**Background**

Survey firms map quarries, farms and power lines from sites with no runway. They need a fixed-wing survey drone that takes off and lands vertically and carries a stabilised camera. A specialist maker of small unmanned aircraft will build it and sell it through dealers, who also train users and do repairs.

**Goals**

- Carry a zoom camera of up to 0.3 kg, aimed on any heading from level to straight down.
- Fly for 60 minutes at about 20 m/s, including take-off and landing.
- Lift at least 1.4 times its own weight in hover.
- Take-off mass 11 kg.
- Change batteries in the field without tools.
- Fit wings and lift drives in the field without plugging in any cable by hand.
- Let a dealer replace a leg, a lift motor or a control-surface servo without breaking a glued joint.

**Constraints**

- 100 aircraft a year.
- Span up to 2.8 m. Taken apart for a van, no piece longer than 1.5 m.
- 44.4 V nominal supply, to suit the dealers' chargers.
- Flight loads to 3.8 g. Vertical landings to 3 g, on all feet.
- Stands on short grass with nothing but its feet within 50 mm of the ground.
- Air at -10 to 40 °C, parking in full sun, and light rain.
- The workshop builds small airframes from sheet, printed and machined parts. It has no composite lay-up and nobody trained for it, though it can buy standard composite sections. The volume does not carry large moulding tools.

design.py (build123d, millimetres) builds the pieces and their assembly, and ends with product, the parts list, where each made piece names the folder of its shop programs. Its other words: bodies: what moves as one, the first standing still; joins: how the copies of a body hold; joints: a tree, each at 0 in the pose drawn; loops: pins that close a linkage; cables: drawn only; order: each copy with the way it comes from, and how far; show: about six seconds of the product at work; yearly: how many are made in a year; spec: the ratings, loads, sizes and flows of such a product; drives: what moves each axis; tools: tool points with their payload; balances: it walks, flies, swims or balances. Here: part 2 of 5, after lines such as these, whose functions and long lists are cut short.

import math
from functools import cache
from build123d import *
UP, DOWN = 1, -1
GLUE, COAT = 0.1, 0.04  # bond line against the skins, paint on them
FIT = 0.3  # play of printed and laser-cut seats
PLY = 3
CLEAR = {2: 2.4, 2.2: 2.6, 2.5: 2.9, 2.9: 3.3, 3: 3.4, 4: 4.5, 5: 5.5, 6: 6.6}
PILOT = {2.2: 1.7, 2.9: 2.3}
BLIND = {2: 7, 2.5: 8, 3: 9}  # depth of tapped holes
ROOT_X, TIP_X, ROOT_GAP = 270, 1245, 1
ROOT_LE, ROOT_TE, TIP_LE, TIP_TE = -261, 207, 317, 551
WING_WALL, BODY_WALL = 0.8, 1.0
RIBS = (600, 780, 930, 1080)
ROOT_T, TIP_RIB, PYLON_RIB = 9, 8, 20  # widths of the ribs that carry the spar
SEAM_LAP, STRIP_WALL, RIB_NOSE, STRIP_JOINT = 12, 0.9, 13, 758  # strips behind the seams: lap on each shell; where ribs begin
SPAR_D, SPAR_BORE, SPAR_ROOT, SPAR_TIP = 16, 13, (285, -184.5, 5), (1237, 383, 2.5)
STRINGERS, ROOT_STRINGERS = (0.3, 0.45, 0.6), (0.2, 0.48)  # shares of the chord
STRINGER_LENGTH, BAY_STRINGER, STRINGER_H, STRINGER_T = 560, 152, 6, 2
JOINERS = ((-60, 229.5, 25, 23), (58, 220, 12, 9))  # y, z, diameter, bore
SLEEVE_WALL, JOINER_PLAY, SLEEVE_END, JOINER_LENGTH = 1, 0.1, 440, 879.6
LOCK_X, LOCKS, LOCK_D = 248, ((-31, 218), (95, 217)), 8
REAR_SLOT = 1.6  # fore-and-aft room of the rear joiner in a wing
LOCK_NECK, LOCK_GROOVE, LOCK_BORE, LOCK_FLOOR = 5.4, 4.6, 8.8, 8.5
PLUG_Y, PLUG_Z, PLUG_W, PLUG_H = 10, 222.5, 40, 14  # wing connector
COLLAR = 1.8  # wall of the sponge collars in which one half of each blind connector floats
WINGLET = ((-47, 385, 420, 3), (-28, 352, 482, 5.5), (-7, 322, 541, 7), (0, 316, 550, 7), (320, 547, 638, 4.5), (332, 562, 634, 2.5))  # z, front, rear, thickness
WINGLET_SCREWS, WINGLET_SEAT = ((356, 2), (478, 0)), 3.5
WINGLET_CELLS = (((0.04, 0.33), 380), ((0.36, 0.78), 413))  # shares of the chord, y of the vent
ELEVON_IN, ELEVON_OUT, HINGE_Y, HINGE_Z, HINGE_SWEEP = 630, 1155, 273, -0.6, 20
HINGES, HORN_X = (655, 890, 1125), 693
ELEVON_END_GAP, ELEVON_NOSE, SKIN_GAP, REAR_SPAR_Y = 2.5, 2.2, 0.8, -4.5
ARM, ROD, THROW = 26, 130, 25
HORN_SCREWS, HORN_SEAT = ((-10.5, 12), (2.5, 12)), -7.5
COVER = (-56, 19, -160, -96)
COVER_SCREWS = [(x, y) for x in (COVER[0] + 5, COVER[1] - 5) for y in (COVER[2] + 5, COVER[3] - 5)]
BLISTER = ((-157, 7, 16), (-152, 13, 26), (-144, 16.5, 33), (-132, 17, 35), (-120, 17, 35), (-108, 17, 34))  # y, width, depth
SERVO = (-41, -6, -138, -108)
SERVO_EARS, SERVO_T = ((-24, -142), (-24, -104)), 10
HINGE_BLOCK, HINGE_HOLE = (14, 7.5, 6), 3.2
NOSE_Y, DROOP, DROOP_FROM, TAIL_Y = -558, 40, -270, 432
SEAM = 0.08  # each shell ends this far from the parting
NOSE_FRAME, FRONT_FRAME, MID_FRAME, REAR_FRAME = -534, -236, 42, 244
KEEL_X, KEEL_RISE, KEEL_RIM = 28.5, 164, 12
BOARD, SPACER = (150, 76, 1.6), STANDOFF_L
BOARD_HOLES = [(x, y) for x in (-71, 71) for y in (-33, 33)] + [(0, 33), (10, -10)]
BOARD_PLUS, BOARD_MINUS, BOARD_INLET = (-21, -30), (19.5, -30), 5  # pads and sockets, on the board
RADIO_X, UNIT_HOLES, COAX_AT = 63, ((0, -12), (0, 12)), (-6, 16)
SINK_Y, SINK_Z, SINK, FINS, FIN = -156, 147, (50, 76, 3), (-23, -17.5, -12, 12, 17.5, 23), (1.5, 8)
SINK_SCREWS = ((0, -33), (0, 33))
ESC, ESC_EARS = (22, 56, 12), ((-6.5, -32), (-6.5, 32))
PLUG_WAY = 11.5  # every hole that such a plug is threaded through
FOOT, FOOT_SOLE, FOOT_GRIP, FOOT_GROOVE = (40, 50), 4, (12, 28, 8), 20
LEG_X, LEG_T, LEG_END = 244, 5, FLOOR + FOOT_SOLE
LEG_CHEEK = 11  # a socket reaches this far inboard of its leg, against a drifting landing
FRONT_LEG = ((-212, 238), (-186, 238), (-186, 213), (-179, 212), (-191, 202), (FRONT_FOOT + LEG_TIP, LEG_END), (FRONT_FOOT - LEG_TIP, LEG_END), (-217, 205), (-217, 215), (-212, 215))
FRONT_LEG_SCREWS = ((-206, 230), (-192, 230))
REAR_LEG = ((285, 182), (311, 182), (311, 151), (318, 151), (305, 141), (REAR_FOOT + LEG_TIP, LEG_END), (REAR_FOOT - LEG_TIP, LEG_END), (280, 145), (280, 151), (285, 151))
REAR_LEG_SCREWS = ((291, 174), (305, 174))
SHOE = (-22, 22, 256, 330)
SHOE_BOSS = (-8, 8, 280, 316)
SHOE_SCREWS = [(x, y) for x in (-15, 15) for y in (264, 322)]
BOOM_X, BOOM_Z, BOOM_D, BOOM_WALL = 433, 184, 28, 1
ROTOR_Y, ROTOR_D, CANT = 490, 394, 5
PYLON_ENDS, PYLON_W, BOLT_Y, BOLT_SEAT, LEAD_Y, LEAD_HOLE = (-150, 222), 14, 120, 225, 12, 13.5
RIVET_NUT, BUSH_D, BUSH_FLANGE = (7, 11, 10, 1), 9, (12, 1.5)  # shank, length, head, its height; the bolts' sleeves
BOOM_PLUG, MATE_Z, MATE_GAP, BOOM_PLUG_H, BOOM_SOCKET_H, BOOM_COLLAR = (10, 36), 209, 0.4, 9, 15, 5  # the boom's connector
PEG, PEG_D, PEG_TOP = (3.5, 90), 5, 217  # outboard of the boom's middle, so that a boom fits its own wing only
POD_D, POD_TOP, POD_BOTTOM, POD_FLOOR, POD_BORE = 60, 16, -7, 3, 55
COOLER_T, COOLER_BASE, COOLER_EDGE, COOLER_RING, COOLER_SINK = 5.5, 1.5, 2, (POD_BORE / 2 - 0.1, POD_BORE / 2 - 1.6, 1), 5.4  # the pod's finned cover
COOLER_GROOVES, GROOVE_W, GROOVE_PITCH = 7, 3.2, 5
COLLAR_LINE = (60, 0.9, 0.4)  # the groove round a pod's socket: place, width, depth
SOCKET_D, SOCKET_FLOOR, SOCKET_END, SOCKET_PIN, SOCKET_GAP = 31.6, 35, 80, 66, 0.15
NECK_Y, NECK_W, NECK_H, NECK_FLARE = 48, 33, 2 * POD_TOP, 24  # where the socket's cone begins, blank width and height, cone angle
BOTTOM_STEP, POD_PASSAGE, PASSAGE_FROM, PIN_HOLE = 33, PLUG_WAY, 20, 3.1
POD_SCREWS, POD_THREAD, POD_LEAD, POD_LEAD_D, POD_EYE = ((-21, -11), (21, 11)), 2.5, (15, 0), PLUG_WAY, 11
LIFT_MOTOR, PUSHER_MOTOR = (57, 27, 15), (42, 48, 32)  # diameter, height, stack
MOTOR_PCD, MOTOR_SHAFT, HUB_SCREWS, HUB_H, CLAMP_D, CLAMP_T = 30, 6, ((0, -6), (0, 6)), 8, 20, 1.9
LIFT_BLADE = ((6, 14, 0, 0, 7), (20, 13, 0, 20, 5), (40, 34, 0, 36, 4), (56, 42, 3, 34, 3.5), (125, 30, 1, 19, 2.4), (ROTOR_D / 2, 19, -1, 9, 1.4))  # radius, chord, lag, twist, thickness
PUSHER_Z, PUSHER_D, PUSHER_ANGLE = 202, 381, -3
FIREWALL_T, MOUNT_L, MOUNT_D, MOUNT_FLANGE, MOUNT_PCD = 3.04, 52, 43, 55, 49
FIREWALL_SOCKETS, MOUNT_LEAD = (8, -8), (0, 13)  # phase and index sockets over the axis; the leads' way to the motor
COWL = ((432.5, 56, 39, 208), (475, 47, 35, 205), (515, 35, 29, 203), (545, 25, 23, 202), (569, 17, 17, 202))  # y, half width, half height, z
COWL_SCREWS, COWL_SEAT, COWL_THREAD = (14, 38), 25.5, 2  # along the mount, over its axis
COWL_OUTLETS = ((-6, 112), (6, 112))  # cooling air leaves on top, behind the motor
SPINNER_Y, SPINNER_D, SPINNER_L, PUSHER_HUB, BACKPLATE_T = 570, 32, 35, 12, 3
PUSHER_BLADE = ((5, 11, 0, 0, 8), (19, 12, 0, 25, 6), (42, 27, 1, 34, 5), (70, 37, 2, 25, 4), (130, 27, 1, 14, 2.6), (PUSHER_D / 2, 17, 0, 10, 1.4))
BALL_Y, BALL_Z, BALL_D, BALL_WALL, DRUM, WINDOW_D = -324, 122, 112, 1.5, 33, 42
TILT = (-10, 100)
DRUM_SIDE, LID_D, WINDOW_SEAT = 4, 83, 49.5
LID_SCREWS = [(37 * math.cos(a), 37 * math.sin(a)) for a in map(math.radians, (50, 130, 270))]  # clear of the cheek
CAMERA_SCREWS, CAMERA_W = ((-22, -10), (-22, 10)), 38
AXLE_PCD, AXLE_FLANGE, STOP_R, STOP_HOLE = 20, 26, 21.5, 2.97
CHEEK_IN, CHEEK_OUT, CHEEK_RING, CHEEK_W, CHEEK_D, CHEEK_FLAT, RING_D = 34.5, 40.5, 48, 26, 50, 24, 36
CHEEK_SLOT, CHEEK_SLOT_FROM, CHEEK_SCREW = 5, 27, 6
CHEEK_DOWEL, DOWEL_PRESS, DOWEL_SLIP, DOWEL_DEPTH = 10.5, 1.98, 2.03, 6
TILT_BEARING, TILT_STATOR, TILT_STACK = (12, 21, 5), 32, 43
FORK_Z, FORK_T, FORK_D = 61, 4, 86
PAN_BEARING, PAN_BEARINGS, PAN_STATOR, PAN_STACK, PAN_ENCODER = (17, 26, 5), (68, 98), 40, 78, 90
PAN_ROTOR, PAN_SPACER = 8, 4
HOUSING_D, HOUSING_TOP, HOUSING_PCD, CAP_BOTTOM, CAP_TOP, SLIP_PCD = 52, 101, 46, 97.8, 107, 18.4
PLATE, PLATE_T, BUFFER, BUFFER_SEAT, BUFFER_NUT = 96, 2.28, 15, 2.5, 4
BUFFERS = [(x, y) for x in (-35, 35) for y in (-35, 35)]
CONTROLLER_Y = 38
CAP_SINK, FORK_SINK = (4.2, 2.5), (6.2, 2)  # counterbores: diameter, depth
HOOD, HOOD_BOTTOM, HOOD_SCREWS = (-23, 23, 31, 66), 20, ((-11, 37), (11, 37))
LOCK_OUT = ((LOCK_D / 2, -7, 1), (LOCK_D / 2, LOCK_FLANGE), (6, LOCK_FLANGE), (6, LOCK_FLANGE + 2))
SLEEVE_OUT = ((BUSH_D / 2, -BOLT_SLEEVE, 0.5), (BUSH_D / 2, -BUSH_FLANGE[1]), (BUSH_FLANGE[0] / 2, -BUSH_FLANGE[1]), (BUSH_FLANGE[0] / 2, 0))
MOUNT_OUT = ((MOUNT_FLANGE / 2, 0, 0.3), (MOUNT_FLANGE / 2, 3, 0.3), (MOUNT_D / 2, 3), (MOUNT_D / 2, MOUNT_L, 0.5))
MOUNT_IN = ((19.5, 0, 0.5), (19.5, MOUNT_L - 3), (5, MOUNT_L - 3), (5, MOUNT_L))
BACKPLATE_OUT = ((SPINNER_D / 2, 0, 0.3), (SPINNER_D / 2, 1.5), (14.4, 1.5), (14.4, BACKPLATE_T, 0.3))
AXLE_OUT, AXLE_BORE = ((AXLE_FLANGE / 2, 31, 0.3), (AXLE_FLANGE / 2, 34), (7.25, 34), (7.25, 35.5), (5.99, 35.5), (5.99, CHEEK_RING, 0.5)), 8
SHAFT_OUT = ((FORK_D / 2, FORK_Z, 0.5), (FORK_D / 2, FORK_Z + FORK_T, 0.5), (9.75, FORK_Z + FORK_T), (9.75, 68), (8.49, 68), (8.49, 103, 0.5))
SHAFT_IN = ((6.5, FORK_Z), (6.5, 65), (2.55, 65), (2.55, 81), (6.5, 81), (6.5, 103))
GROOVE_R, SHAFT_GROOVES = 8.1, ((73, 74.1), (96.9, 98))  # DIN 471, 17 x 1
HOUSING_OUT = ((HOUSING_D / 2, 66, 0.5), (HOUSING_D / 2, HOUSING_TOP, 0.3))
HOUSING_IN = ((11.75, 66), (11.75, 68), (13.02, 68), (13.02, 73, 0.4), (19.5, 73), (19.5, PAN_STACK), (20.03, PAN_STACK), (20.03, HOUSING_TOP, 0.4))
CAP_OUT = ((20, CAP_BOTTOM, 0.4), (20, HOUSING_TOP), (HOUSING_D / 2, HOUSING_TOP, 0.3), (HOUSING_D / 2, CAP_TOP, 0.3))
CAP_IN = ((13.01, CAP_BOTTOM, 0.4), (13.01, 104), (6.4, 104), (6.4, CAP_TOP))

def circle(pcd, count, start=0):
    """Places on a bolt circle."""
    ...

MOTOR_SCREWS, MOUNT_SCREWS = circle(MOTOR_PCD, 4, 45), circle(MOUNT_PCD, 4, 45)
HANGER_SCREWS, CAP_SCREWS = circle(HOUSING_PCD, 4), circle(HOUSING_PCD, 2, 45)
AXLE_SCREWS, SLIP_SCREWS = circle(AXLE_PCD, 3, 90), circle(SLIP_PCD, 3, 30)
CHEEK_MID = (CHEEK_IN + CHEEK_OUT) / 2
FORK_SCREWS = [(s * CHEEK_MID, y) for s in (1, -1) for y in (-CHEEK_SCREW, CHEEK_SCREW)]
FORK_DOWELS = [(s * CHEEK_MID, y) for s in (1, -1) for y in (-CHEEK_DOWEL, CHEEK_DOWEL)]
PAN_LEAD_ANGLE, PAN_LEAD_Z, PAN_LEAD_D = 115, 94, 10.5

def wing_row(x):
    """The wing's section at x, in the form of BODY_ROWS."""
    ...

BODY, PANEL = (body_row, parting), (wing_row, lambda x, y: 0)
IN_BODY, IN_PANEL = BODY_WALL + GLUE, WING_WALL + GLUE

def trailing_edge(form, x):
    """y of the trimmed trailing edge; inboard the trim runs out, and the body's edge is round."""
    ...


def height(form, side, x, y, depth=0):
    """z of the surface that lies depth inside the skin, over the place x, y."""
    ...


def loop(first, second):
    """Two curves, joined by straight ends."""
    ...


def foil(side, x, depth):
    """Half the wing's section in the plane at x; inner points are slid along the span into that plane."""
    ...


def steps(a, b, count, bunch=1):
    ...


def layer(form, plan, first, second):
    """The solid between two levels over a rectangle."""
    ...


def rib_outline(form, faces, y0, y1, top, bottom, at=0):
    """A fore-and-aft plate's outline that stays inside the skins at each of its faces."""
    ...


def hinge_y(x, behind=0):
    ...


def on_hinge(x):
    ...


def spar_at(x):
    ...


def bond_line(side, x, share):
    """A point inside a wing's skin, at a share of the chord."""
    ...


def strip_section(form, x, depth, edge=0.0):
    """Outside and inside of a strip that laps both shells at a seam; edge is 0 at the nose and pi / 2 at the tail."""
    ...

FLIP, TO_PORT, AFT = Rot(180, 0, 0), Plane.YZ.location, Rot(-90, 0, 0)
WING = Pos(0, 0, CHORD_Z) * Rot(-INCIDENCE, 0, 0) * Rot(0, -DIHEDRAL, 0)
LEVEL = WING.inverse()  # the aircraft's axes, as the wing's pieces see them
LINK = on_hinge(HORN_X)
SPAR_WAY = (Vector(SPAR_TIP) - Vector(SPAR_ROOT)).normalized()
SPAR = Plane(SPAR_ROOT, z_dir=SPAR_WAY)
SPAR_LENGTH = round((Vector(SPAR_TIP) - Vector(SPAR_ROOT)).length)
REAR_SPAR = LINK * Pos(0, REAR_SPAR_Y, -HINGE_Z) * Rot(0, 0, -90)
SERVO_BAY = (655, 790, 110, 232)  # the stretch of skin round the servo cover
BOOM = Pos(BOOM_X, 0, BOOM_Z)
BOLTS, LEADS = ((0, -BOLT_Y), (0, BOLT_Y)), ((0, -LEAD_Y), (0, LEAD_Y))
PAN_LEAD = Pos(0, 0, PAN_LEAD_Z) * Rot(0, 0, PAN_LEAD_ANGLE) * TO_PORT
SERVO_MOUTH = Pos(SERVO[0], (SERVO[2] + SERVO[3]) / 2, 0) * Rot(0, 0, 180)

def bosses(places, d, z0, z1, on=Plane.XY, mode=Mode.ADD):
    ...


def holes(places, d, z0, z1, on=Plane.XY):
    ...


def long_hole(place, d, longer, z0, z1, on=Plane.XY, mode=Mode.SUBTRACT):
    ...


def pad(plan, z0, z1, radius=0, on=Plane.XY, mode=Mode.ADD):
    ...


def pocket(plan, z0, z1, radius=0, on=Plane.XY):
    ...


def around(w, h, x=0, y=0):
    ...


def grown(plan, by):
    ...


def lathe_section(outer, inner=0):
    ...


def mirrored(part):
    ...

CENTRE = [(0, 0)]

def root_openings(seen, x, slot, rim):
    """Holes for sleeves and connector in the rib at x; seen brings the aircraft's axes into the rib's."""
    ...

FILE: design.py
def sink_section():
    half, points = SINK[0] / 2, []
    for x in FINS:
        points += [(x - FIN[0] / 2, 0), (x - FIN[0] / 2, -FIN[1]), (x + FIN[0] / 2, -FIN[1]), (x + FIN[0] / 2, 0)]
    return [(-half, 0), *points, (half, 0), (half, SINK[2]), (-half, SINK[2])]


def make_heat_sink():
    with BuildPart() as sink:
        with BuildSketch(Plane.XZ):
            Polygon(*sink_section(), align=None)
        extrude(amount=SINK[1] / 2, both=True)
        holes(SINK_SCREWS + ESC_EARS, 3, 0, SINK[2])
    return sink.part


# ---------------------------------------------------------------- legs
def leg(outline, screws, hole):
    with BuildPart() as blade:
        with BuildSketch(Plane.YZ) as shape:
            Polygon(*outline[::-1], align=None)
            fillet(shape.vertices().group_by(Axis.Y)[0], 3)
            chamfer(shape.vertices().group_by(Axis.Y)[-1], 1)
        extrude(amount=LEG_T / 2, both=True)
        holes(screws, hole, -LEG_T, LEG_T, Plane.YZ)
    return blade.part


def make_front_leg():
    return leg(FRONT_LEG, FRONT_LEG_SCREWS, 3)


def make_rear_leg():
    return leg(REAR_LEG, REAR_LEG_SCREWS, 3)


def make_foot():
    """Spreads a leg's push on soft turf; its groove takes the end of any leg."""
    with BuildPart() as foot:
        pad(around(*FOOT), -FOOT_SOLE, 0, 10)
        chamfer(foot.edges().group_by(Axis.Z)[0], 1)
        pad(around(*FOOT_GRIP[:2]), 0, FOOT_GRIP[2], 3)
        pocket(around(LEG_T + 2 * GLUE, FOOT_GROOVE), 0, FOOT_GRIP[2])
    return foot.part


@cache
def make_port_leg_socket():
    """Fills the corner between front bulkhead and root rib; the leg's screws go in from the wing joint."""
    (front, top), (rear, _) = FRONT_LEG[:2]
    with BuildPart() as socket:
        add(layer(BODY, (LEG_X - LEG_CHEEK, ROOT_X - PLY, FRONT_FRAME + PLY / 2, rear + 5), (DOWN, IN_BODY), (UP, IN_BODY)))
        pocket(grown((LEG_X - LEG_T / 2, LEG_X + LEG_T / 2 - 0.15, front, rear), 0.15), 200, top)
        pocket((LEG_X - LEG_CHEEK + 3, ROOT_X - PLY - 3, FRONT_FRAME + 4, front - 4), 200, 270, 3)
        holes(FRONT_LEG_SCREWS, CLEAR[3], LEG_X - LEG_CHEEK, ROOT_X, Plane.YZ)
        holes(FRONT_LEG_SCREWS, 6.5, LEG_X + 9, ROOT_X, Plane.YZ)
    return socket.part


def make_starboard_leg_socket():
    return mirrored(make_port_leg_socket())


def shoe_seat(x, y):
    return round(height(BODY, DOWN, x, y) - 2.2, 1)


def make_leg_shoe():
    """The black plate under the tail, with a socket for the rear leg."""
    (front, top), (rear, _), (_, shoulder) = REAR_LEG[:3]
    with BuildPart() as shoe:
        add(layer(BODY, SHOE, (DOWN, -3), (DOWN, -0.1)))
        pad(SHOE_BOSS, shoulder, top + 3, 2)
        pocket(grown((-LEG_T / 2, LEG_T / 2 - 0.15, front, rear), 0.15), 140, top + FIT)
        holes(REAR_LEG_SCREWS, CLEAR[3], -9, 9, Plane.YZ)
        holes(REAR_LEG_SCREWS, 6.5, 5, 9, Plane.YZ)
        for at in SHOE_SCREWS:
            holes([at], CLEAR[2.9], 140, 175)
            holes([at], 6.2, 140, shoe_seat(*at))
    return shoe.part


def make_tail_doubler():
    with BuildPart() as doubler:
        bosses(SHOE_SCREWS, 7.5, 145, 174)
        add(layer(BODY, grown(SHOE, 4), (DOWN, 2), 100), mode=Mode.SUBTRACT)
        add(layer(BODY, (PLY / 2 - KEEL_X, KEEL_X - PLY / 2, REAR_FRAME + PLY / 2, SHOE[3] + 8), (DOWN, IN_BODY), (DOWN, 3.5)))
        pocket(grown(SHOE_BOSS, FIT), 140, 180, 2)
        holes(SHOE_SCREWS, PILOT[2.9], 140, 175)
    return doubler.part


# ---------------------------------------------------------------- wing
def skin_rear_edge():
    """The corners of both skins' trailing edge, with the elevon's cut-out."""
    edge = [(x, trailing_edge(PANEL, x)) for x in (ROOT_X - 5, ELEVON_IN, ELEVON_OUT, TIP_X + 5)]
    return edge[:2] + [(x, hinge_y(x, -SKIN_GAP)) for x in (ELEVON_IN, ELEVON_OUT)] + edge[2:]


def over_boom(y, z, x=0):
    """A place above the boom, in the wing's plan."""
    at = (LEVEL * Pos(BOOM_X + x, y, z)).position
    return (at.X, at.Y)


SKIN_HOLES = {
    UP: [(over_boom(y, 241), 10.5) for _, y in BOLTS],
    DOWN: [(over_boom(y, 212), BUSH_D + 1.5) for _, y in BOLTS] + [(over_boom(PEG[1], 207, PEG[0]), PEG_D + 1.5)],
}
SKIN_WINDOW = grown(around(*BOOM_PLUG, *over_boom(0, MATE_Z)), COLLAR + 0.2)


@cache
def wing_skin(side):
    with BuildPart() as skin:
        loft([Face(loop(foil(side, x, 0), foil(side, x, WING_WALL))) for x in (ROOT_X + ROOT_GAP, TIP_X - SEAM)], ruled=True)
        with BuildSketch() as cuts:
            Polygon(*skin_rear_edge(), (TIP_X + 5, TIP_TE + 20), (ROOT_X - 5, ROOT_TE + 20), align=None)
            fillet([corner for corner in cuts.vertices() if corner.Y < hinge_y(corner.X)], 1.7)
            for at, d in SKIN_HOLES[side]:
                with Locations(at):
                    Circle(d / 2)
        extrude(amount=40, both=True, mode=Mode.SUBTRACT)
        if side == DOWN:
            pocket(grown(COVER, 0.4), -30, 0, 4, Plane(LINK))
            pocket(SKIN_WINDOW, -30, 0, 3)
    return skin.part


def make_port_upper_skin():
    return wing_skin(UP)


def make_port_lower_skin():
    return wing_skin(DOWN)


def make_starboard_upper_skin():
    return mirrored(wing_skin(UP))


def make_starboard_lower_skin():
    return mirrored(wing_skin(DOWN))


NOSE_LINE = Pos(ROOT_X, ROOT_LE, 0) * Rot(0, 0, math.degrees(math.atan2(TIP_LE - ROOT_LE, TIP_X - ROOT_X)))


def nose_strip(x0, x1):
    """Laps both skins inside the leading edge, which closes the wing's torsion box; it lies along NOSE_LINE."""
    sections = []
    for x in (x0, x1):
        here, beyond = (strip_section(PANEL, at, IN_PANEL) for at in (x, x + 10))
        halves = [[p + (q - p) * ((x - p.X) / (q.X - p.X)) for p, q in zip(*pair)] for pair in zip(here, beyond)]
        sections.append(NOSE_LINE.inverse() * Face(loop(*halves)))
    with BuildPart() as strip:
        loft(sections, ruled=True)
    return strip.part


def make_port_inner_nose_strip():
    return nose_strip(ROOT_X + ROOT_GAP + ROOT_T + FIT, STRIP_JOINT)


def make_port_outer_nose_strip():
    return nose_strip(STRIP_JOINT + FIT, TIP_X - TIP_RIB - FIT)


def make_starboard_inner_nose_strip():
    return mirrored(make_port_inner_nose_strip())


def make_starboard_outer_nose_strip():
    return mirrored(make_port_outer_nose_strip())


def spar_slot(x):
    """The swept spar's way through a rib that is cut square."""
    at = spar_at(x)
    with BuildSketch(Plane.YZ) as slot:
        with Locations((at.Y, at.Z)):
            SlotOverall((SPAR_D + PLY * SPAR_WAY.Y) / SPAR_WAY.X + 0.2, SPAR_D + 0.2)
    return slot.sketch


ROOT_RIB = ROOT_X + ROOT_GAP + ROOT_T / 2


def make_root_rib():
    """Carries the spar's foot back to the joiners: 19 MPa beside the main sleeve at 3.8 g."""
    faces = (ROOT_RIB - ROOT_T / 2, ROOT_RIB + ROOT_T / 2)
    with BuildPart() as rib:
        extrude(rib_outline(PANEL, faces, ROOT_LE + 9, ROOT_TE - 20, IN_PANEL, IN_PANEL), ROOT_T / 2, both=True)
        root_openings(LEVEL, ROOT_RIB, REAR_SLOT, COLLAR)
        holes([tuple((LEVEL * Pos(LOCK_X, y, z)).position)[1:] for y, z in LOCKS], LOCK_D + FIT, -ROOT_T, ROOT_T, Plane.YZ)
        for y, d, longer in ((-222, 18, 12), (-128, 22, 36)):
            long_hole((y, SPAR_ROOT[2]), d, longer, -ROOT_T, ROOT_T, Plane.YZ)
    return rib.part


def make_wing_rib(number):
    """It slides on the spar, so that the skins can grow and shrink with the weather."""
    x = RIBS[number - 1]
    faces, spar, end = (x - PLY / 2, x + PLY / 2), spar_at(x), hinge_y(x - PLY / 2, REAR_SPAR_Y - PLY / 2)
    notches = [bond_line(UP, x, share) for share in STRINGERS if x < BOOM_X + STRINGER_LENGTH]
    with BuildPart() as rib:
        extrude(rib_outline(PANEL, faces, wing_row(x)[1] + RIB_NOSE, end, IN_PANEL, IN_PANEL), PLY / 2, both=True)
        extrude(spar_slot(x), PLY, both=True, mode=Mode.SUBTRACT)
        edges = [top.Y for top in notches] or steps(spar.Y + 12, end - 45, 2)
        for y0, y1 in zip(edges, edges[1:]):
            extrude(rib_outline(PANEL, (x,), y0 + 8, y1 - 8, 6, 6), PLY, both=True, mode=Mode.SUBTRACT)
        for top in notches:
            pocket(around(STRINGER_T + 3, 2 * STRINGER_H + 0.4, top.Y, top.Z), -PLY, PLY, on=Plane.YZ)
    return rib.part


def stringer(x0, x1):
    """Bonded to a skin against buckling; of the skin's own material, so that both grow alike."""
    with BuildPart() as strip:
        pad((x0, x1, -STRINGER_H, 0), -STRINGER_T / 2, STRINGER_T / 2, on=Plane.XZ)
    return strip.part


def make_stringer():
    return stringer(0, STRINGER_LENGTH)


def make_bay_stringer():
    return stringer(-BAY_STRINGER / 2, BAY_STRINGER / 2)


def make_hinge_block():
    """Backs the rear spar, so that a hinge is bonded over its whole shank."""
    w, h, t = HINGE_BLOCK
    with BuildPart() as block:
        pad(around(w, h), -t, 0, 1)
        holes(CENTRE, HINGE_HOLE, -t, 0)
    return block.part


def make_rear_spar():
    """Closes the wing ahead of the elevon and carries the hinges."""
    def along(x):
        return (x - HORN_X) / math.cos(math.radians(HINGE_SWEEP))

    runs = steps(along(ROOT_RIB + ROOT_T / 2 - 0.9), along(TIP_X - TIP_RIB - 2.2), 6)
    rear = [(REAR_SPAR * Pos(-PLY / 2, run, 0)).position for run in runs]
    edges = ([(0, run, height(PANEL, side, p.X, p.Y, WING_WALL + 0.1)) for run, p in zip(runs, rear)] for side in (DOWN, UP))
    with BuildPart() as spar:
        extrude(Face(loop(*edges)), PLY / 2, both=True)
        holes([(along(x), HINGE_Z) for x in HINGES], 3.1, -PLY, PLY, Plane.YZ)
    return spar.part


def wing_core(x0, x1, depth, nose, end):
    """The room inside the wing between two stations."""
    return [rib_outline(PANEL, (x,), wing_row(x)[1] + nose, end(x), depth, depth, x) for x in (x0, x1)]


@cache
def make_port_pylon_rib():
    """An I-section that ties spar and sleeves together and takes the boom's bolts, peg and connector."""
    x0, x1, roof = BOOM_X - PYLON_RIB / 2, BOOM_X + PYLON_RIB / 2, MATE_Z + BOOM_SOCKET_H
    upright, spanwise = Plane(LEVEL * Pos(BOOM_X, 0, 0)), Plane(LEVEL * TO_PORT)
    with BuildPart() as bays:
        loft(wing_core(x0 - 1, x1 + 1, IN_PANEL + 1.3, RIB_NOSE + 3, lambda x: hinge_y(x, -14)), ruled=True)
        pocket(around(1.6, 600, BOOM_X + 6), -40, 40)  # web
        holes(BOLTS, BUSH_FLANGE[0] + 4, 190, 270, upright)
        holes([PEG], PEG_D + 5, 190, PEG_TOP + 2.5, upright)
        pocket(grown(around(*BOOM_PLUG), COLLAR + 1.6), 190, roof + 2, 5, upright)
        holes(CENTRE, SPAR_D + 4, 100, 260, SPAR)
        for (y, z, d, _), longer in zip(JOINERS, (0, REAR_SLOT)):
            long_hole((y, z), d + 6, longer, x0 - 5, x1 + 5, spanwise)
    with BuildPart() as rib:
        loft(wing_core(x0, x1, IN_PANEL, RIB_NOSE, lambda x: hinge_y(x, REAR_SPAR_Y - PLY / 2 - 0.1)), ruled=True)
        add(bays.part, mode=Mode.SUBTRACT)
        holes(CENTRE, SPAR_D + FIT, 100, 260, SPAR)
        for (y, z, d, _), longer in zip(JOINERS, (0, REAR_SLOT)):
            long_hole((y, z), d + 2 * SLEEVE_WALL + FIT, longer, x0 - 5, SLEEVE_END, spanwise)
        holes(BOLTS, BUSH_D + 2 * GLUE, 190, 270, upright)
        holes(BOLTS, BUSH_FLANGE[0] + 0.5, BOLT_SEAT - BUSH_FLANGE[1], 270, upright)
        holes([PEG], PEG_D + 1.5, 190, PEG_TOP + 1, upright)
        pocket(grown(around(*BOOM_PLUG), COLLAR), 190, roof, 2 + COLLAR, upright)
        pocket(around(2 * LEAD_Y + 8, 8, 0, roof - 4.5), x0, BOOM_X, 3, spanwise)  # the boom's leads
        holes([(34, PLUG_Z)], 12, x0, x1, spanwise)  # servo lead
    return rib.part


def make_starboard_pylon_rib():
    return mirrored(make_port_pylon_rib())


@cache
def make_port_spar_foot():
    """Seats the swept spar's end on the root rib."""
    at = spar_at(ROOT_RIB + 13)
    with BuildPart() as foot:
        pad(around(38, 22, at.Y, at.Z), ROOT_RIB + ROOT_T / 2, ROOT_RIB + 23, 8, Plane.YZ)
        holes(CENTRE, SPAR_D + FIT, 0, 60, SPAR)
    return foot.part


def make_starboard_spar_foot():
    return mirrored(make_port_spar_foot())


@cache
def make_port_tip_rib():
    with BuildPart() as rib:
        loft(wing_core(TIP_X - TIP_RIB, TIP_X, IN_PANEL, 4, lambda x: wing_row(x)[2] - 20), ruled=True)
        bosses(CENTRE, SPAR_D + 3, SPAR_LENGTH - 16, SPAR_LENGTH + 3, SPAR)  # the spar's end slides in this
        holes(CENTRE, SPAR_D + FIT, SPAR_LENGTH - 30, SPAR_LENGTH + 30, SPAR)
        holes(WINGLET_SCREWS, 5, TIP_X - TIP_RIB, TIP_X, Plane.YZ)
        pocket(around(60, 9, 436, 0.8), TIP_X - TIP_RIB, TIP_X, 4, Plane.YZ)
    return rib.part


def make_starboard_tip_rib():
    return mirrored(make_port_tip_rib())


def winglet_section(z, front, rear, thick, wall=0.0, cell=None):
    """Flat inboard and cambered outboard; with wall, the room inside between two shares of the chord."""
    shares = steps(*cell, 6) if wall else steps(0, 1, 10, 2)
    cambered = [(1 - wall + (thick - 1) * 2.6 * math.sqrt(u) * (1 - u), front + u * (rear - front), z) for u in shares]
    return Face(loop(cambered, [(wall, y, z) for _, y, _ in (cambered[0], cambered[-1])]))


@cache
def make_port_winglet():
    root, top = WINGLET[3:5]
    hollow = [[a + (b - a) * share for a, b in zip(root, top)] for share in (0.03, 0.97)]
    with BuildPart() as winglet:
        loft([winglet_section(*row) for row in WINGLET], ruled=True)
        for cell, y in WINGLET_CELLS:
            holes([(y, 2)], 6, 0, 2, Plane.YZ)  # powder escape, closed by the wing
            holes([(y, 2)], 4, 0, 10, Plane.YZ)  # vent
            pocket(around(8, 18, y, 6), 1.5, 4.5, 3, Plane.YZ)
            loft([winglet_section(*row, 0.9, cell) for row in hollow], ruled=True, mode=Mode.SUBTRACT)
        holes(WINGLET_SCREWS, CLEAR[4], 0, 10, Plane.YZ)
        holes(WINGLET_SCREWS, 8.5, WINGLET_SEAT, 10, Plane.YZ)
    return winglet.part


def make_starboard_winglet():
    return mirrored(make_port_winglet())


def elevon_section(x, wall=0.0):
    nose, tail = hinge_y(x, ELEVON_NOSE), trailing_edge(PANEL, x)
    first = hinge_y(ELEVON_IN, ELEVON_NOSE)
    taper = (tail - nose) / (trailing_edge(PANEL, ELEVON_IN) - first)
    top, bottom = (side * 0.5 + taper * (height(PANEL, side, ELEVON_IN, first) - side * 0.5) for side in (UP, DOWN))
    shares = (0.03, 0.72) if wall else (0, 1)
    upper = [(x, nose + u * (tail - nose), top + u * (0.5 - top) - wall) for u in shares]
    lower = [(x, nose + u * (tail - nose), bottom + u * (-0.5 - bottom) + wall) for u in shares]
    return Face(Wire.make_polygon(lower + upper[::-1]))


ELEVON_ENDS = (ELEVON_IN + ELEVON_END_GAP, ELEVON_OUT - ELEVON_END_GAP)


@cache
def make_port_elevon():
    cells = ((HORN_X + 8, HINGES[1] - 10), (HINGES[1] + 4, HINGES[2] - 10))
    with BuildPart() as elevon:
        loft([elevon_section(x) for x in ELEVON_ENDS], ruled=True)
        for cell in cells:
            for x in (cell[0] + 12, cell[1] - 12):
                holes(CENTRE, 5, 0, 6, Plane(on_hinge(x) * AFT))  # powder escapes
            loft([elevon_section(x, 0.9) for x in cell], ruled=True, mode=Mode.SUBTRACT)
        for x in HINGES:
            holes(CENTRE, HINGE_HOLE, 0, 15, Plane(on_hinge(x) * AFT))
        holes(HORN_SCREWS, PILOT[2.2], -10, 3, Plane(LINK))
    return elevon.part


def make_starboard_elevon():
    return mirrored(make_port_elevon())


@cache
def make_port_horn():
    with BuildPart() as horn:
        pad((-15, 7, 4, 18), HORN_SEAT, -2, 3)
        with BuildSketch(Plane.YZ.offset(-2.5)):
            Polygon((-3, -ARM + 2), (3, -ARM - 2), (18, HORN_SEAT), (4, HORN_SEAT), align=None)
            with Locations((0, -ARM)):
                Circle(4)
                Circle(1.1, mode=Mode.SUBTRACT)
        extrude(amount=-3)
        loft([LINK.inverse() * elevon_section(x) for x in ELEVON_ENDS], ruled=True, mode=Mode.SUBTRACT)
        holes(HORN_SCREWS, CLEAR[2.2], -10, 0)
    return horn.part


def make_starboard_horn():
    return mirrored(make_port_horn())


def cover_seat(x, y):
    """Where a cover screw's head bears, below the hinge line."""
    at = (LINK * Pos(x, y, 0)).position
    return round(height(PANEL, DOWN, at.X, at.Y) - HINGE_Z - 0.8, 1)


@cache
def make_port_servo_frame():
    link = Plane(LINK)
    with BuildPart() as frame:
        add(layer(PANEL, SERVO_BAY, (DOWN, 0.98), (DOWN, 3)))
        pad(grown(COVER, 6), -30, 0, 8, link, Mode.INTERSECT)
        pocket((COVER[0] + 10, COVER[1] - 10, COVER[2] + 3, COVER[3] - 3), -30, 0, 3, link)
        for at in COVER_SCREWS:
            bosses([at], 6, cover_seat(*at) + 2.5, cover_seat(*at) + 7.5, link)
        holes(COVER_SCREWS, PILOT[2.2], -30, 0, link)
    return frame.part


def make_starboard_servo_frame():
    return mirrored(make_port_servo_frame())


def blister_sections(wall=0.0):
    sections = []
    for k, (y, width, depth) in enumerate(BLISTER):
        end = wall * 1.5 if k in (0, len(BLISTER) - 1) else 0
        with BuildSketch(Plane(LINK * Pos(0, y + end, 0) * AFT)) as section:
            SlotOverall(2 * (depth - wall * (2 if k == 1 else 1.2)), width - 2 * wall, rotation=90)
        sections.append(section.sketch.face())
    return sections


@cache
def make_port_servo_cover():
    """Carries the servo on two posts, whose ribs take its torque to the screws; the blister shields its arm."""
    link, top, ends = Plane(LINK), -SERVO_T / 2 - FIT, (COVER[2] + 4.6, COVER[3] - 4.6)
    with BuildPart() as ribs:
        pad((SERVO_EARS[0][0] - 2, SERVO_EARS[0][0] + 2, *ends), -20, top, on=link)
        for y, x in zip(ends, (COVER[1] - 12, -6)):
            pad((COVER[0] + 12, x, y - 1, y + 1), -20, top, on=link)
        add(layer(PANEL, SERVO_BAY, (DOWN, 0.6), -50), mode=Mode.SUBTRACT)
    with BuildPart() as blister:
        loft(blister_sections())
        add(layer(PANEL, SERVO_BAY, (DOWN, 0.3), 50), mode=Mode.SUBTRACT)
    with BuildPart() as cover:
        add(layer(PANEL, SERVO_BAY, (DOWN, -0.3), (DOWN, 0.98)))
        pad(COVER, -30, 0, 4, link, Mode.INTERSECT)
        add(blister.part)
        loft(blister_sections(1.2), mode=Mode.SUBTRACT)
        pocket((-4, 4, BLISTER[-1][0], COVER[3] + 1), -20, 0, on=link)
        add(ribs.part)
        for at in COVER_SCREWS:
            bosses([at], 6, cover_seat(*at), cover_seat(*at) + 1.1, link)
        for at in SERVO_EARS:
            bosses([at], 6, cover_seat(*at) + 1.2, -1, link)
        holes(COVER_SCREWS, CLEAR[2.2], -30, 0, link)
        holes(SERVO_EARS, PILOT[2.2], -8, 0, link)
    return cover.part


def make_starboard_servo_cover():
    return mirrored(make_port_servo_cover())


def make_lock_pin():
    """Its groove takes the lock screw's tip, whichever way the pin is turned."""
    with BuildPart() as pin:
        revolve(lathe_section(LOCK_OUT), Axis.Z)
        revolve(lathe_section(((LOCK_D, -LOCK_GROOVE / 2), (LOCK_D, LOCK_GROOVE / 2)), LOCK_NECK), Axis.Z, mode=Mode.SUBTRACT)
    return pin.part


WING_SLEEVE = SLEEVE_END - ROOT_X - ROOT_GAP


def make_rear_wing_sleeve():
    """Slotted: the rear joiner sets the wing's incidence, and the main one alone its place fore and aft."""
    d = JOINERS[1][2]
    with BuildPart() as sleeve:
        long_hole((0, 0), d + 2 * SLEEVE_WALL, REAR_SLOT, 0, WING_SLEEVE, mode=Mode.ADD)
        long_hole((0, 0), d + 2 * JOINER_PLAY, REAR_SLOT, 0, WING_SLEEVE)
    return sleeve.part


def collar(w, h, thickness):
    with BuildPart() as ring:
        pad(grown(around(w, h), COLLAR), 0, thickness, 2 + COLLAR)
        pocket(around(w, h), 0, thickness, 2)
    return ring.part


def make_wing_plug_collar():
    return collar(PLUG_W, PLUG_H, ROOT_T - 1)


def make_boom_socket_collar():
    return collar(*BOOM_PLUG, BOOM_COLLAR)


# ---------------------------------------------------------------- booms
BOOM_HALF = ROTOR_Y - SOCKET_FLOOR


def make_boom():
    with BuildPart() as boom:
        bosses(CENTRE, BOOM_D, -BOOM_HALF, BOOM_HALF, Plane.XZ)
        holes(CENTRE, BOOM_D - 2 * BOOM_WALL, -BOOM_HALF, BOOM_HALF, Plane.XZ)
        holes(BOLTS, RIVET_NUT[0], 0, BOOM_D)
        holes(LEADS, LEAD_HOLE, 0, BOOM_D)
        holes([(0, s * (ROTOR_Y - SOCKET_PIN)) for s in (1, -1)], PIN_HOLE, -BOOM_D, BOOM_D, Plane(Rot(0, CANT, 0)))
    return boom.part


def make_bolt_sleeve():
    """Takes a pylon bolt's preload from its head to the rivet nut, and dowels the pylon to the wing."""
    with BuildPart() as sleeve:
        revolve(lathe_section(SLEEVE_OUT, CLEAR[5]), Axis.Z)
    return sleeve.part


@cache
def make_port_pylon():
    front, rear = PYLON_ENDS
    wing, half = BOOM.inverse() * WING, PYLON_W / 2
    undersides = [foil(DOWN, x, -0.05) for x in (BOOM_X - PYLON_W, BOOM_X + PYLON_W)]
    with BuildPart() as pylon:
        with BuildSketch(Plane.XY.offset(8)) as plan:
            Polygon((-2.5, front), (2.5, front), (half, front + 16), (half, rear - 40), (2, rear), (-2, rear), (-half, rear - 40), (-half, front + 16), align=None)
            fillet(plan.vertices().group_by(Axis.Y)[0], 2.5)
            fillet([v for v in plan.vertices() if abs(v.X) > half - 0.1], 40)
        extrude(amount=50)
        loft([wing * Face(loop(u, [u[0] + (0, 0, 40), u[-1] + (0, 0, 40)])) for u in undersides], ruled=True, mode=Mode.SUBTRACT)
        holes(CENTRE, BOOM_D + 0.2, -300, 300, Plane.XZ)
        holes(BOLTS[:1], BUSH_D + 0.2, 0, 60)
        long_hole((BOLT_Y, 0), BUSH_D + 0.2, 1.2, 0, 60, Plane(Rot(0, 0, 90)))
        holes(BOLTS, RIVET_NUT[2] + 0.8, 0, BOOM_D / 2 + RIVET_NUT[3] + FIT)
        bosses([PEG], PEG_D, BOOM_D / 2 + 2, PEG_TOP - BOOM_Z)
        chamfer([e for e in pylon.edges().filter_by(GeomType.CIRCLE) if abs(e.center().Z - PEG_TOP + BOOM_Z) < 0.01], 1)
        bosses(LEADS, LEAD_HOLE - FIT, BOOM_D / 2 - 3, BOOM_D / 2 + 1)  # spigots line the boom's holes
        holes(LEADS, PLUG_WAY, 0, 60)
        pocket(grown(around(*BOOM_PLUG), GLUE), MATE_Z - MATE_GAP - BOOM_PLUG_H - BOOM_Z, 60, 2)
        for y0, y1 in ((-BOLT_Y + 10, -LEAD_Y - 10), (LEAD_Y + 10, PEG[1] - 6), (BOLT_Y + 10, rear - 42)):
            pocket((2.5 - half, half - 2.5, y0, y1), 0, 60, 3)
    return pylon.part


def make_starboard_pylon():
    return mirrored(make_port_pylon())


def pod_tangent():
    """Where the pod's flank leaves its round front on the way to the neck."""
    turn = math.atan2(NECK_Y, NECK_W / 2) - math.acos(POD_D / 2 / math.hypot(NECK_Y, NECK_W / 2))
    return (POD_D / 2 * math.cos(turn), POD_D / 2 * math.sin(turn))


def pod_plan():
    x, y = pod_tangent()
    with BuildSketch() as plan:
        with BuildLine():
            Polyline((x, y), (NECK_W / 2, NECK_Y), (NECK_W / 2, SOCKET_END), (-NECK_W / 2, SOCKET_END), (-NECK_W / 2, NECK_Y), (-x, y))
            ThreePointArc((-x, y), (0, -POD_D / 2), (x, y))
        make_face()
    return plan.sketch


CONE_R = 35
CONE_Y = NECK_Y - (CONE_R - SOCKET_D / 2) / math.tan(math.radians(NECK_FLARE))
SOCKET_OUT = ((CONE_R, -POD_D), (CONE_R, CONE_Y), (SOCKET_D / 2, NECK_Y), (SOCKET_D / 2, SOCKET_END, 1))


def make_motor_mount():
    with BuildPart() as mount:
        extrude(pod_plan(), NECK_H / 2, both=True)
        revolve(AFT * lathe_section(SOCKET_OUT), Axis.Y, mode=Mode.INTERSECT)
        pocket((-POD_D, POD_D, -POD_D, BOTTOM_STEP), -NECK_H, POD_BOTTOM)
        holes(CENTRE, POD_BORE, POD_BOTTOM, POD_TOP - POD_FLOOR)
        holes(CENTRE, BOOM_D + 2 * SOCKET_GAP, SOCKET_FLOOR, SOCKET_END, Plane(AFT))
        chamfer(mount.edges().group_by(Axis.Y)[-1].sort_by(SortBy.LENGTH)[0], 0.5)
        holes(CENTRE, POD_PASSAGE, PASSAGE_FROM, SOCKET_END, Plane(AFT))
        for places, d in ((MOTOR_SCREWS, CLEAR[4]), (POD_SCREWS, POD_THREAD), (CENTRE, POD_EYE), ([POD_LEAD], POD_LEAD_D)):
            holes(places, d, 0, POD_TOP)
        holes([(0, SOCKET_PIN)], PIN_HOLE, -NECK_H, NECK_H)
        y, width, depth = COLLAR_LINE
        revolve(AFT * lathe_section(((SOCKET_D, y), (SOCKET_D, y + width)), SOCKET_D - 2 * depth), Axis.Y, mode=Mode.SUBTRACT)
    return mount.part


POD_SEAT = POD_TOP - 25.3  # under the heads of the cover's screws


def make_pod_cover():
    """The finned black underside of a pod, which cools the speed controller in the rotor's wash."""
    outer, inner, high = COOLER_RING
    with BuildPart() as cover:
        extrude(Pos(0, 0, POD_BOTTOM) * pod_plan(), COOLER_T, dir=(0, 0, -1))
        pocket((-POD_D, POD_D, BOTTOM_STEP - FIT, 100), -20, 0)
        chamfer(cover.edges().group_by(Axis.Z)[0], COOLER_EDGE)
        with BuildSketch(Plane.XY.offset(POD_BOTTOM - COOLER_BASE)):
            with GridLocations(GROOVE_PITCH, 0, COOLER_GROOVES, 1):
                Rectangle(GROOVE_W, 100)
        extrude(amount=-COOLER_T, mode=Mode.SUBTRACT)
        revolve(lathe_section(((outer, POD_BOTTOM), (outer, POD_BOTTOM + high, 0.3)), 2 * inner), Axis.Z)
        holes(POD_SCREWS, CLEAR[POD_THREAD], -20, POD_TOP)
        holes(POD_SCREWS, COOLER_SINK, -20, POD_SEAT)
    return cover.part

def make_rotor_clamp():
    with BuildPart() as clamp:
        bosses(CENTRE, CLAMP_D, 0, CLAMP_T)
        holes(HUB_SCREWS, CLEAR[3], 0, CLAMP_T)
    return clamp.part


# ---------------------------------------------------------------- pusher
def make_pusher_mount():
    with BuildPart() as mount:
        revolve(lathe_section(MOUNT_OUT, MOUNT_IN), Axis.Z)
        holes(MOUNT_SCREWS, CLEAR[2.5], 0, 3)
        holes(MOTOR_SCREWS, CLEAR[4], MOUNT_L - 3, MOUNT_L)
        holes([MOUNT_LEAD], PLUG_WAY, MOUNT_L - 3, MOUNT_L)
        holes([(0, z) for z in COWL_SCREWS], COWL_THREAD, 0, MOUNT_D, Plane.XZ)
    return mount.part


def cowl_sections(wall=0.0):
    sections = []
    for k, (y, half_width, half_height, z) in enumerate(COWL):
        past = {0: -0.5, len(COWL) - 1: 0.5}.get(k, 0) if wall else 0
        with BuildSketch(Plane((0, PUSHER_Z - z, y - TAIL_Y + past))) as section:
            Ellipse(half_width - wall, half_height - wall - 0.1)
        sections.append(section.sketch.face())
    return sections


def make_cowl():
    """Stands off the body's sides as two air intakes, and rides on the motor mount by a spine and two webs."""
    screws = [(0, z) for z in COWL_SCREWS]
    with BuildPart() as room:
        loft(cowl_sections(1.2))
        pocket((-5, 5, -50, 0), 7, MOUNT_L - 4)
        pocket(around(120, 1.6), 7, MOUNT_L - 4)
    with BuildPart() as cowl:
        loft(cowl_sections())
        add(room.part, mode=Mode.SUBTRACT)
        holes(CENTRE, MOUNT_D + 0.2, 5, MOUNT_L)
        holes(screws, CLEAR[COWL_THREAD], 0, 50, Plane.XZ)
        holes(screws, 4.6, COWL_SEAT, 50, Plane.XZ)
        for outlet in COWL_OUTLETS:
            pocket(around(8, 24, *outlet), 0, 50, 3, Plane.XZ)
    return cowl.part


def make_backplate():
    with BuildPart() as plate:
        revolve(lathe_section(BACKPLATE_OUT, MOTOR_SHAFT + 0.1), Axis.Z)
    return plate.part


STUB, SPINNER_SEAT = 26, 30  # the shaft's end and the spinner screw's seat, from the backplate


def make_spinner():
    r, base = SPINNER_D / 2, BACKPLATE_OUT[1][1]
    with BuildPart() as spinner:
        with BuildSketch(Plane.XZ):
            with BuildLine():
                ThreePointArc((r, base), (12.5, 21), (4.2, SPINNER_L))
                Polyline((4.2, SPINNER_L), (3, SPINNER_L), (3, SPINNER_SEAT), (1.7, SPINNER_SEAT), (1.7, STUB), (9, STUB))
                ThreePointArc((9, STUB), (12.9, 14), (r - 1.3, base))
                Line((r - 1.3, base), (r, base))
            make_face()
        revolve(axis=Axis.Z)
        pocket(around(14, 2 * (BACKPLATE_T + PUSHER_HUB)), -r - 1, r + 1, 3, Plane.YZ)
    return spinner.part


# ---------------------------------------------------------------- gimbal
def make_gimbal_plate():
    with BuildPart() as plate:
        pad(around(PLATE - 10, PLATE), 0, PLATE_T, 8)
        holes(CENTRE, 28, 0, PLATE_T)
        holes(BUFFERS, CLEAR[4], 0, PLATE_T)
        holes(HANGER_SCREWS + [(y, CONTROLLER_Y + x) for x, y in UNIT_HOLES], CLEAR[3], 0, PLATE_T)
        for x, y, w, h in ((44, 0, 24, 44), (-44, 0, 24, 44), (0, -47, 44, 30)):
            pocket(around(w, h, x, y), 0, PLATE_T, 8)
    return plate.part


def make_pan_housing():
    with BuildPart() as housing:
        revolve(lathe_section(HOUSING_OUT, HOUSING_IN), Axis.Z)
        holes(HANGER_SCREWS, 3, HOUSING_TOP - BLIND[3], HOUSING_TOP)
        holes(CAP_SCREWS, 2, HOUSING_TOP - BLIND[2], HOUSING_TOP)
        holes(CENTRE, PAN_LEAD_D, 0, HOUSING_D, Plane(PAN_LEAD))
    return housing.part


def make_pan_cap():
    with BuildPart() as cap:
        revolve(lathe_section(CAP_OUT, CAP_IN), Axis.Z)
        holes(HANGER_SCREWS, CLEAR[3], HOUSING_TOP, CAP_TOP)
        holes(CAP_SCREWS, CLEAR[2], HOUSING_TOP, CAP_TOP)
        holes(CAP_SCREWS, CAP_SINK[0], CAP_TOP - CAP_SINK[1], CAP_TOP)
        holes(SLIP_SCREWS, 2, HOUSING_TOP, CAP_TOP)
    return cap.part


def make_pan_shaft():
    """Hollow shaft and the fork's bridge in one."""
    with BuildPart() as shaft:
        revolve(lathe_section(SHAFT_OUT, SHAFT_IN), Axis.Z)
        for z0, z1 in SHAFT_GROOVES:
            revolve(lathe_section(((GROOVE_R + 2, z0), (GROOVE_R + 2, z1)), 2 * GROOVE_R), Axis.Z, mode=Mode.SUBTRACT)
        holes(FORK_DOWELS, DOWEL_SLIP, FORK_Z, FORK_Z + FORK_T)
        holes(FORK_SCREWS, CLEAR[3], FORK_Z, FORK_Z + FORK_T)
        holes(HOOD_SCREWS, CLEAR[3], FORK_Z, FORK_Z + FORK_T)
        holes(FORK_SCREWS, FORK_SINK[0], FORK_Z + FORK_T - FORK_SINK[1], FORK_Z + FORK_T)
    return shaft.part


def make_pan_spacer():
    """The shoulder for the rotor, and for the encoder ring."""
    return make_tube(20.5, PAN_BEARING[0] + FIT, PAN_SPACER)


CHEEK_BORES = ((19, CHEEK_IN), (TILT_BEARING[1] + 0.03, CHEEK_IN + 1), (TILT_STATOR - 2, CHEEK_OUT), (TILT_STATOR + 0.05, TILT_STACK))  # diameter, floor


def cheek_outline():
    with BuildSketch() as plate:
        Circle(CHEEK_D / 2)
        Rectangle(CHEEK_W, FORK_Z, align=(Align.CENTER, Align.MIN))
        fillet([v for v in plate.vertices() if 0 < v.Y < FORK_Z - 1 and abs(v.X) < CHEEK_W], 6)
        with Locations((0, -CHEEK_FLAT - 5)):
            Rectangle(CHEEK_D, 10, mode=Mode.SUBTRACT)
    return plate.sketch


def make_fork_cheek():
    with BuildPart() as cheek:
        extrude(Pos(0, 0, CHEEK_IN) * cheek_outline(), CHEEK_OUT - CHEEK_IN)
        bosses(CENTRE, RING_D, CHEEK_OUT, CHEEK_RING)
        for d, floor in CHEEK_BORES:
            holes(CENTRE, d, floor, CHEEK_RING)
        chamfer(cheek.edges().group_by(Axis.Z)[-1].sort_by(SortBy.LENGTH)[0], 0.4)
        with BuildSketch(Plane((0, FORK_Z, CHEEK_IN))):
            SlotOverall(2 * (FORK_Z - CHEEK_SLOT_FROM), CHEEK_SLOT, rotation=90)  # cable way
        extrude(amount=CHEEK_OUT - CHEEK_IN, mode=Mode.SUBTRACT)
        holes([(0, STOP_R)], STOP_HOLE, CHEEK_IN, CHEEK_OUT)
        holes([(x, CHEEK_MID) for x in (-CHEEK_SCREW, CHEEK_SCREW)], 3, -FORK_Z, BLIND[3] - FORK_Z, Plane.XZ)
        holes([(x, CHEEK_MID) for x in (-CHEEK_DOWEL, CHEEK_DOWEL)], DOWEL_PRESS, -FORK_Z, DOWEL_DEPTH - FORK_Z, Plane.XZ)
        holes([(0, CHEEK_MID)], 2.5, CHEEK_FLAT - BLIND[2.5], CHEEK_FLAT, Plane.XZ)
    return cheek.part


def make_tilt_axle():
    with BuildPart() as axle:
        revolve(lathe_section(AXLE_OUT, AXLE_BORE), Axis.Z)
        holes(AXLE_SCREWS, 2.5, AXLE_OUT[0][1], AXLE_OUT[1][1])
    return axle.part


def axle_seat():
    holes(CENTRE, AXLE_FLANGE + 0.2, AXLE_OUT[0][1], DRUM)
    holes(CENTRE, AXLE_BORE + 2, DRUM - DRUM_SIDE, DRUM)
    holes(AXLE_SCREWS, CLEAR[2.5], DRUM - DRUM_SIDE, DRUM)


def make_ball_drum():
    """The tilting middle of the ball, about z; the window looks along -x and the lid closes -z."""
    r, inside, ahead = BALL_D / 2, DRUM - DRUM_SIDE, Plane(Rot(0, -90, 0))
    with BuildPart() as room:
        Sphere(r - BALL_WALL)
        pad(around(BALL_D, BALL_D), -inside, inside, mode=Mode.INTERSECT)
        holes(CENTRE, WINDOW_D + 20, WINDOW_SEAT - 2, r, ahead)
        for x, y in LID_SCREWS:
            pocket((math.hypot(x, y) - 3.5, r, -3.5, 3.5), -DRUM, 9 - inside, on=Plane(Rot(0, 0, math.degrees(math.atan2(y, x)))))
    with BuildPart() as drum:
        Sphere(r)
        pad(around(2 * BALL_D, 2 * BALL_D), -DRUM, DRUM, mode=Mode.INTERSECT)
        add(room.part, mode=Mode.SUBTRACT)
        holes(CENTRE, LID_D + 2 * FIT, -DRUM, -inside)  # the lid finds its place on the two bearings before it is screwed down
        holes(LID_SCREWS, PILOT[2.2], -inside, 9 - inside)
        holes(CENTRE, WINDOW_D - 5, 40, r, ahead)
        holes(CENTRE, WINDOW_D + 0.4, WINDOW_SEAT, r, ahead)
        axle_seat()
        with BuildSketch(Plane.XY.offset(DRUM)):
            SlotArc(Edge.make_circle(STOP_R, start_angle=89 - TILT[1], end_angle=91 - TILT[0]), 4)  # stop groove
        extrude(amount=-2.2, mode=Mode.SUBTRACT)
    return drum.part


def make_ball_lid():
    inside = DRUM - DRUM_SIDE
    with BuildPart() as lid:
        revolve(lathe_section(((LID_D / 2, inside, 0.5), (LID_D / 2, DRUM))), Axis.Z)
        bosses(CAMERA_SCREWS, 10, CAMERA_W / 2, inside)
        holes(CAMERA_SCREWS, CLEAR[3], 0, DRUM)
        holes(CAMERA_SCREWS, 6.2, inside, DRUM)
        holes(LID_SCREWS, CLEAR[2.2], 0, DRUM)
        holes(LID_SCREWS, 4.8, inside + 1.8, DRUM)
        axle_seat()
    return lid.part


def make_side_cap():
    """Finishes the ball over a cheek; it pilots on the cheek's ring and takes one screw from below."""
    r = BALL_D / 2
    with BuildPart() as room:
        Sphere(r - BALL_WALL)
        pocket((-5, 5, -r, -CHEEK_FLAT), 0, r)
        for x, y in ((1, 0), (-1, 0), (0, -1)):
            holes([(x * (RING_D / 2 + 2.2), y * (RING_D / 2 + 2.2))], 4, TILT_STACK, r)
    with BuildPart() as cap:
        Sphere(r)
        add(room.part, mode=Mode.SUBTRACT)
        pocket(around(2 * BALL_D, 2 * BALL_D), -BALL_D, DRUM + 0.8)
        pocket(around(CHEEK_W + 0.6, r, 0, r / 2), 0, CHEEK_OUT + FIT)
        holes([(0, CHEEK_MID)], CLEAR[2.5], CHEEK_FLAT, r, Plane.XZ)
        holes([(0, CHEEK_MID)], 5, CHEEK_FLAT + 5, r, Plane.XZ)
    return cap.part


def make_fork_hood():
    """The pale fairing behind the ball, which keeps the wind out of the fork."""
    with BuildPart() as room:
        pad((HOOD[0] + 1.2, HOOD[1] - 1.2, HOOD[2] - 1, HOOD[3] - 1.2), HOOD_BOTTOM + 1.2, FORK_Z - 2)
        fillet([e for e in room.edges() if e.center().Y > HOOD[2] and e.center().Z < FORK_Z - 3], 11)
        holes(HOOD_SCREWS, 7.5, FORK_Z - 10, FORK_Z)
    with BuildPart() as hood:
        pad(HOOD, HOOD_BOTTOM, FORK_Z)
        fillet([e for e in hood.edges() if e.center().Y > HOOD[2] + 1 and e.center().Z < FORK_Z - 3], 12)
        add(room.part, mode=Mode.SUBTRACT)
        Sphere(BALL_D / 2 + 1.5, mode=Mode.SUBTRACT)
        holes(HOOD_SCREWS, PILOT[2.9], FORK_Z - 10, FORK_Z)
    return hood.part


def make_power_board():
    with BuildPart() as board:
        pad(around(*BOARD[:2]), 0, BOARD[2])
        holes(BOARD_HOLES, 3.2, 0, BOARD[2])
        holes([BOARD_PLUS, BOARD_MINUS], BOARD_INLET, 0, BOARD[2])
    return board.part


# ---------------------------------------------------------------- bought units
MOTOR_BEARING = (MOTOR_SHAFT, 13, 5)  # 686 ZZ


def motor_bearing_seats(motor):
    return (1, motor[1] - 11)


def make_motor_base(d, h, stack):
    with BuildPart() as base:
        revolve(lathe_section(((d / 2 - 1, 0, 0.5), (d / 2 - 1, 5.5, 0.5), (8.5, 5.5), (8.5, h - 6)), 11), Axis.Z)
        for z in motor_bearing_seats((d, h)):
            holes(CENTRE, MOTOR_BEARING[1], z, z + MOTOR_BEARING[2])
        holes(MOTOR_SCREWS, 4, 0, 5.5)
    return base.part


def make_motor_stator(d, h, stack):
    """Laminations with a coil on each tooth."""
    r = d / 2 - 3.5
    with BuildPart() as stator:
        with BuildSketch(Plane.XY.offset(8)):
            Circle(11)
            with PolarLocations((r + 10) / 2 - 0.2, 12):
                RectangleRounded(r - 10, r / 5, 0.8)
            Circle(8.5, mode=Mode.SUBTRACT)
        extrude(amount=stack)
    return stator.part


def motor_bell(d, h, stack):
    r = d / 2
    with BuildPart() as bell:
        inside = ((MOTOR_SHAFT / 2, 0.3), (MOTOR_SHAFT / 2, h - 6), (4, h - 6), (4, h - 5.5), (8.1, h - 5.5), (8.1, h - 3.5), (r - 3, h - 3.5), (r - 3, 7.5), (r - 1, 7.5), (r - 1, 6.2))
        revolve(lathe_section((*inside, (r, 6.2), (r, h - 1.5, 2.5), (10, h - 1.5), (10, h))), Axis.Z)
        holes(circle(r + 6.5, 6), (r - 13.5) * 0.7, h - 4, h)  # cooling windows
    return bell.part


def make_lift_bell():
    h = LIFT_MOTOR[1]
    with BuildPart() as bell:
        add(motor_bell(*LIFT_MOTOR))
        bosses(CENTRE, 4, h, h + 5)
        holes(HUB_SCREWS, 3, h - 5, h)
    return bell.part


PUSHER_SEAT = SPINNER_Y - TAIL_Y - MOUNT_L


def make_pusher_bell():
    """With its long propeller adapter, M6."""
    with BuildPart() as bell:
        add(motor_bell(*PUSHER_MOTOR))
        bosses(CENTRE, 13, PUSHER_MOTOR[1], PUSHER_SEAT)
        bosses(CENTRE, MOTOR_SHAFT, PUSHER_SEAT, PUSHER_SEAT + STUB)
        holes(CENTRE, 3, PUSHER_SEAT + STUB - 8, PUSHER_SEAT + STUB)
    return bell.part


def propeller(rows, hub_h, bore, screws=()):
    """Two twisted blades that pull toward +z when they turn clockwise, seen from there."""
    sections = []
    for r, chord, lag, twist, thick in rows:
        place = Pos(r, lag, hub_h / 2 - lag * math.tan(math.radians(twist))) * Rot(-twist, 0, 0)
        sides = ([(0, chord * (u - 0.5), side * (0.25 + (thick - 0.5) * 1.3 * math.sqrt(u) * (1 - u))) for u in steps(0, 1, 6, 2)] for side in (DOWN, UP))
        sections.append(place * Face(loop(*sides)))
    with BuildPart() as blade:
        loft(sections, ruled=True)
    with BuildPart() as prop:
        bosses(CENTRE, CLAMP_D + 1, 0, hub_h)
        with PolarLocations(0, 2):
            add(blade.part)
        holes(CENTRE, bore, 0, hub_h)
        if screws:
            holes(screws, 3.2, 0, hub_h)
    return prop.part


@cache
def make_clockwise_rotor():
    return propeller(LIFT_BLADE, HUB_H, 4.05, HUB_SCREWS)


def make_counter_rotor():
    """The other hand, so that the four torques cancel."""
    return mirrored(make_clockwise_rotor())


def make_pusher_propeller():
    return propeller(PUSHER_BLADE, PUSHER_HUB, MOTOR_SHAFT + 0.1)


def make_tube(d, bore, length):
    with BuildPart() as tube:
        revolve(lathe_section(((d / 2, 0), (d / 2, length)), bore), Axis.Z)
    return tube.part


def make_sleeve(joiner, length):
    return make_tube(joiner[2] + 2 * SLEEVE_WALL, joiner[2] + JOINER_PLAY, length)


def make_joiner(y, z, d, bore):
    with BuildPart() as tube:
        revolve(lathe_section(((d / 2, -JOINER_LENGTH / 2, 0.8), (d / 2, JOINER_LENGTH / 2, 0.8)), bore), Axis.Z)
    return tube.part


def make_servo():
    x0, x1, y0, y1 = SERVO
    with BuildPart() as case:
        pad(SERVO, -SERVO_T / 2, SERVO_T / 2, 1.5)
        signal_socket(SERVO_MOUTH)
        pad((SERVO_EARS[0][0] - 4, SERVO_EARS[0][0] + 4, y0 - 8, y1 + 8), -1, 1, 3)
        holes(SERVO_EARS, CLEAR[2.2], -1, 1)
        holes([(-ROD, 0)], 6.1, x1 - 10, x1, Plane.YZ)
        holes([(-ROD, 0)], 8.2, x1 - 10.1, x1 - 7.9, Plane.YZ)
    return case.part


def make_servo_arm():
    """The servo's splined output with its aluminium arm."""
    with BuildPart() as arm:
        with BuildSketch(Plane.YZ.offset(-2.5)):
            SlotCenterPoint((0, -ARM / 2), (0, 0), 6.5)
        extrude(amount=-2.5)
        bosses(CENTRE, 6, SERVO[1] - 8, -4, Plane.YZ)
        bosses(CENTRE, 8, SERVO[1] - 10, SERVO[1] - 8, Plane.YZ)
        holes([(0, -ARM)], 2, -5, 0, Plane.YZ)
    return arm.part


def make_link_ball(play=0.0):
    with BuildPart() as ball:
        revolve(lathe_section(((1.9 + play, -2.5), (1.9 + play, -1 - play), (2.5 + play, -0.5 - play), (2.5 + play, 0.5 + play), (1.9 + play, 1 + play), (1.9 + play, 2.5)), 0 if play else 2.05), Axis.Z)
    return ball.part


LINK_NECK, LINK_LENGTH = 7, 16


def make_ball_link():
    with BuildPart() as link:
        bosses(CENTRE, 7.5, -1.5, 1.5, Plane.YZ)
        pad((-1.5, 1.5, 2, 6), -2, 2)
        bosses(CENTRE, 4.6, 4.5, LINK_LENGTH, Plane(AFT))
        add(TO_PORT * make_link_ball(0.03), mode=Mode.SUBTRACT)
        holes(CENTRE, 2.5, LINK_NECK - 1, LINK_LENGTH, Plane(AFT))
    return link.part


def make_hinge_fork():
    with BuildPart() as fork:
        bosses(CENTRE, 3.6, -2.5, 2.5, Plane.YZ)
        pad((-2.5, 2.5, -3, 0), -1, 1)
        pocket((-1.05, 1.05, -2, 3), -3, 3)
        bosses(CENTRE, 1.2, -2, 2, Plane.YZ)
        bosses(CENTRE, 3, -12, -2.5, Plane(AFT))
    return fork.part


def make_hinge_tongue():
    with BuildPart() as tongue:
        bosses(CENTRE, 3.6, -1, 1, Plane.YZ)
        pad((-1, 1, 0, 3), -1, 1)
        bosses(CENTRE, 3, ELEVON_NOSE, 14, Plane(AFT))
        holes(CENTRE, 1.26, -1, 1, Plane.YZ)
    return tongue.part
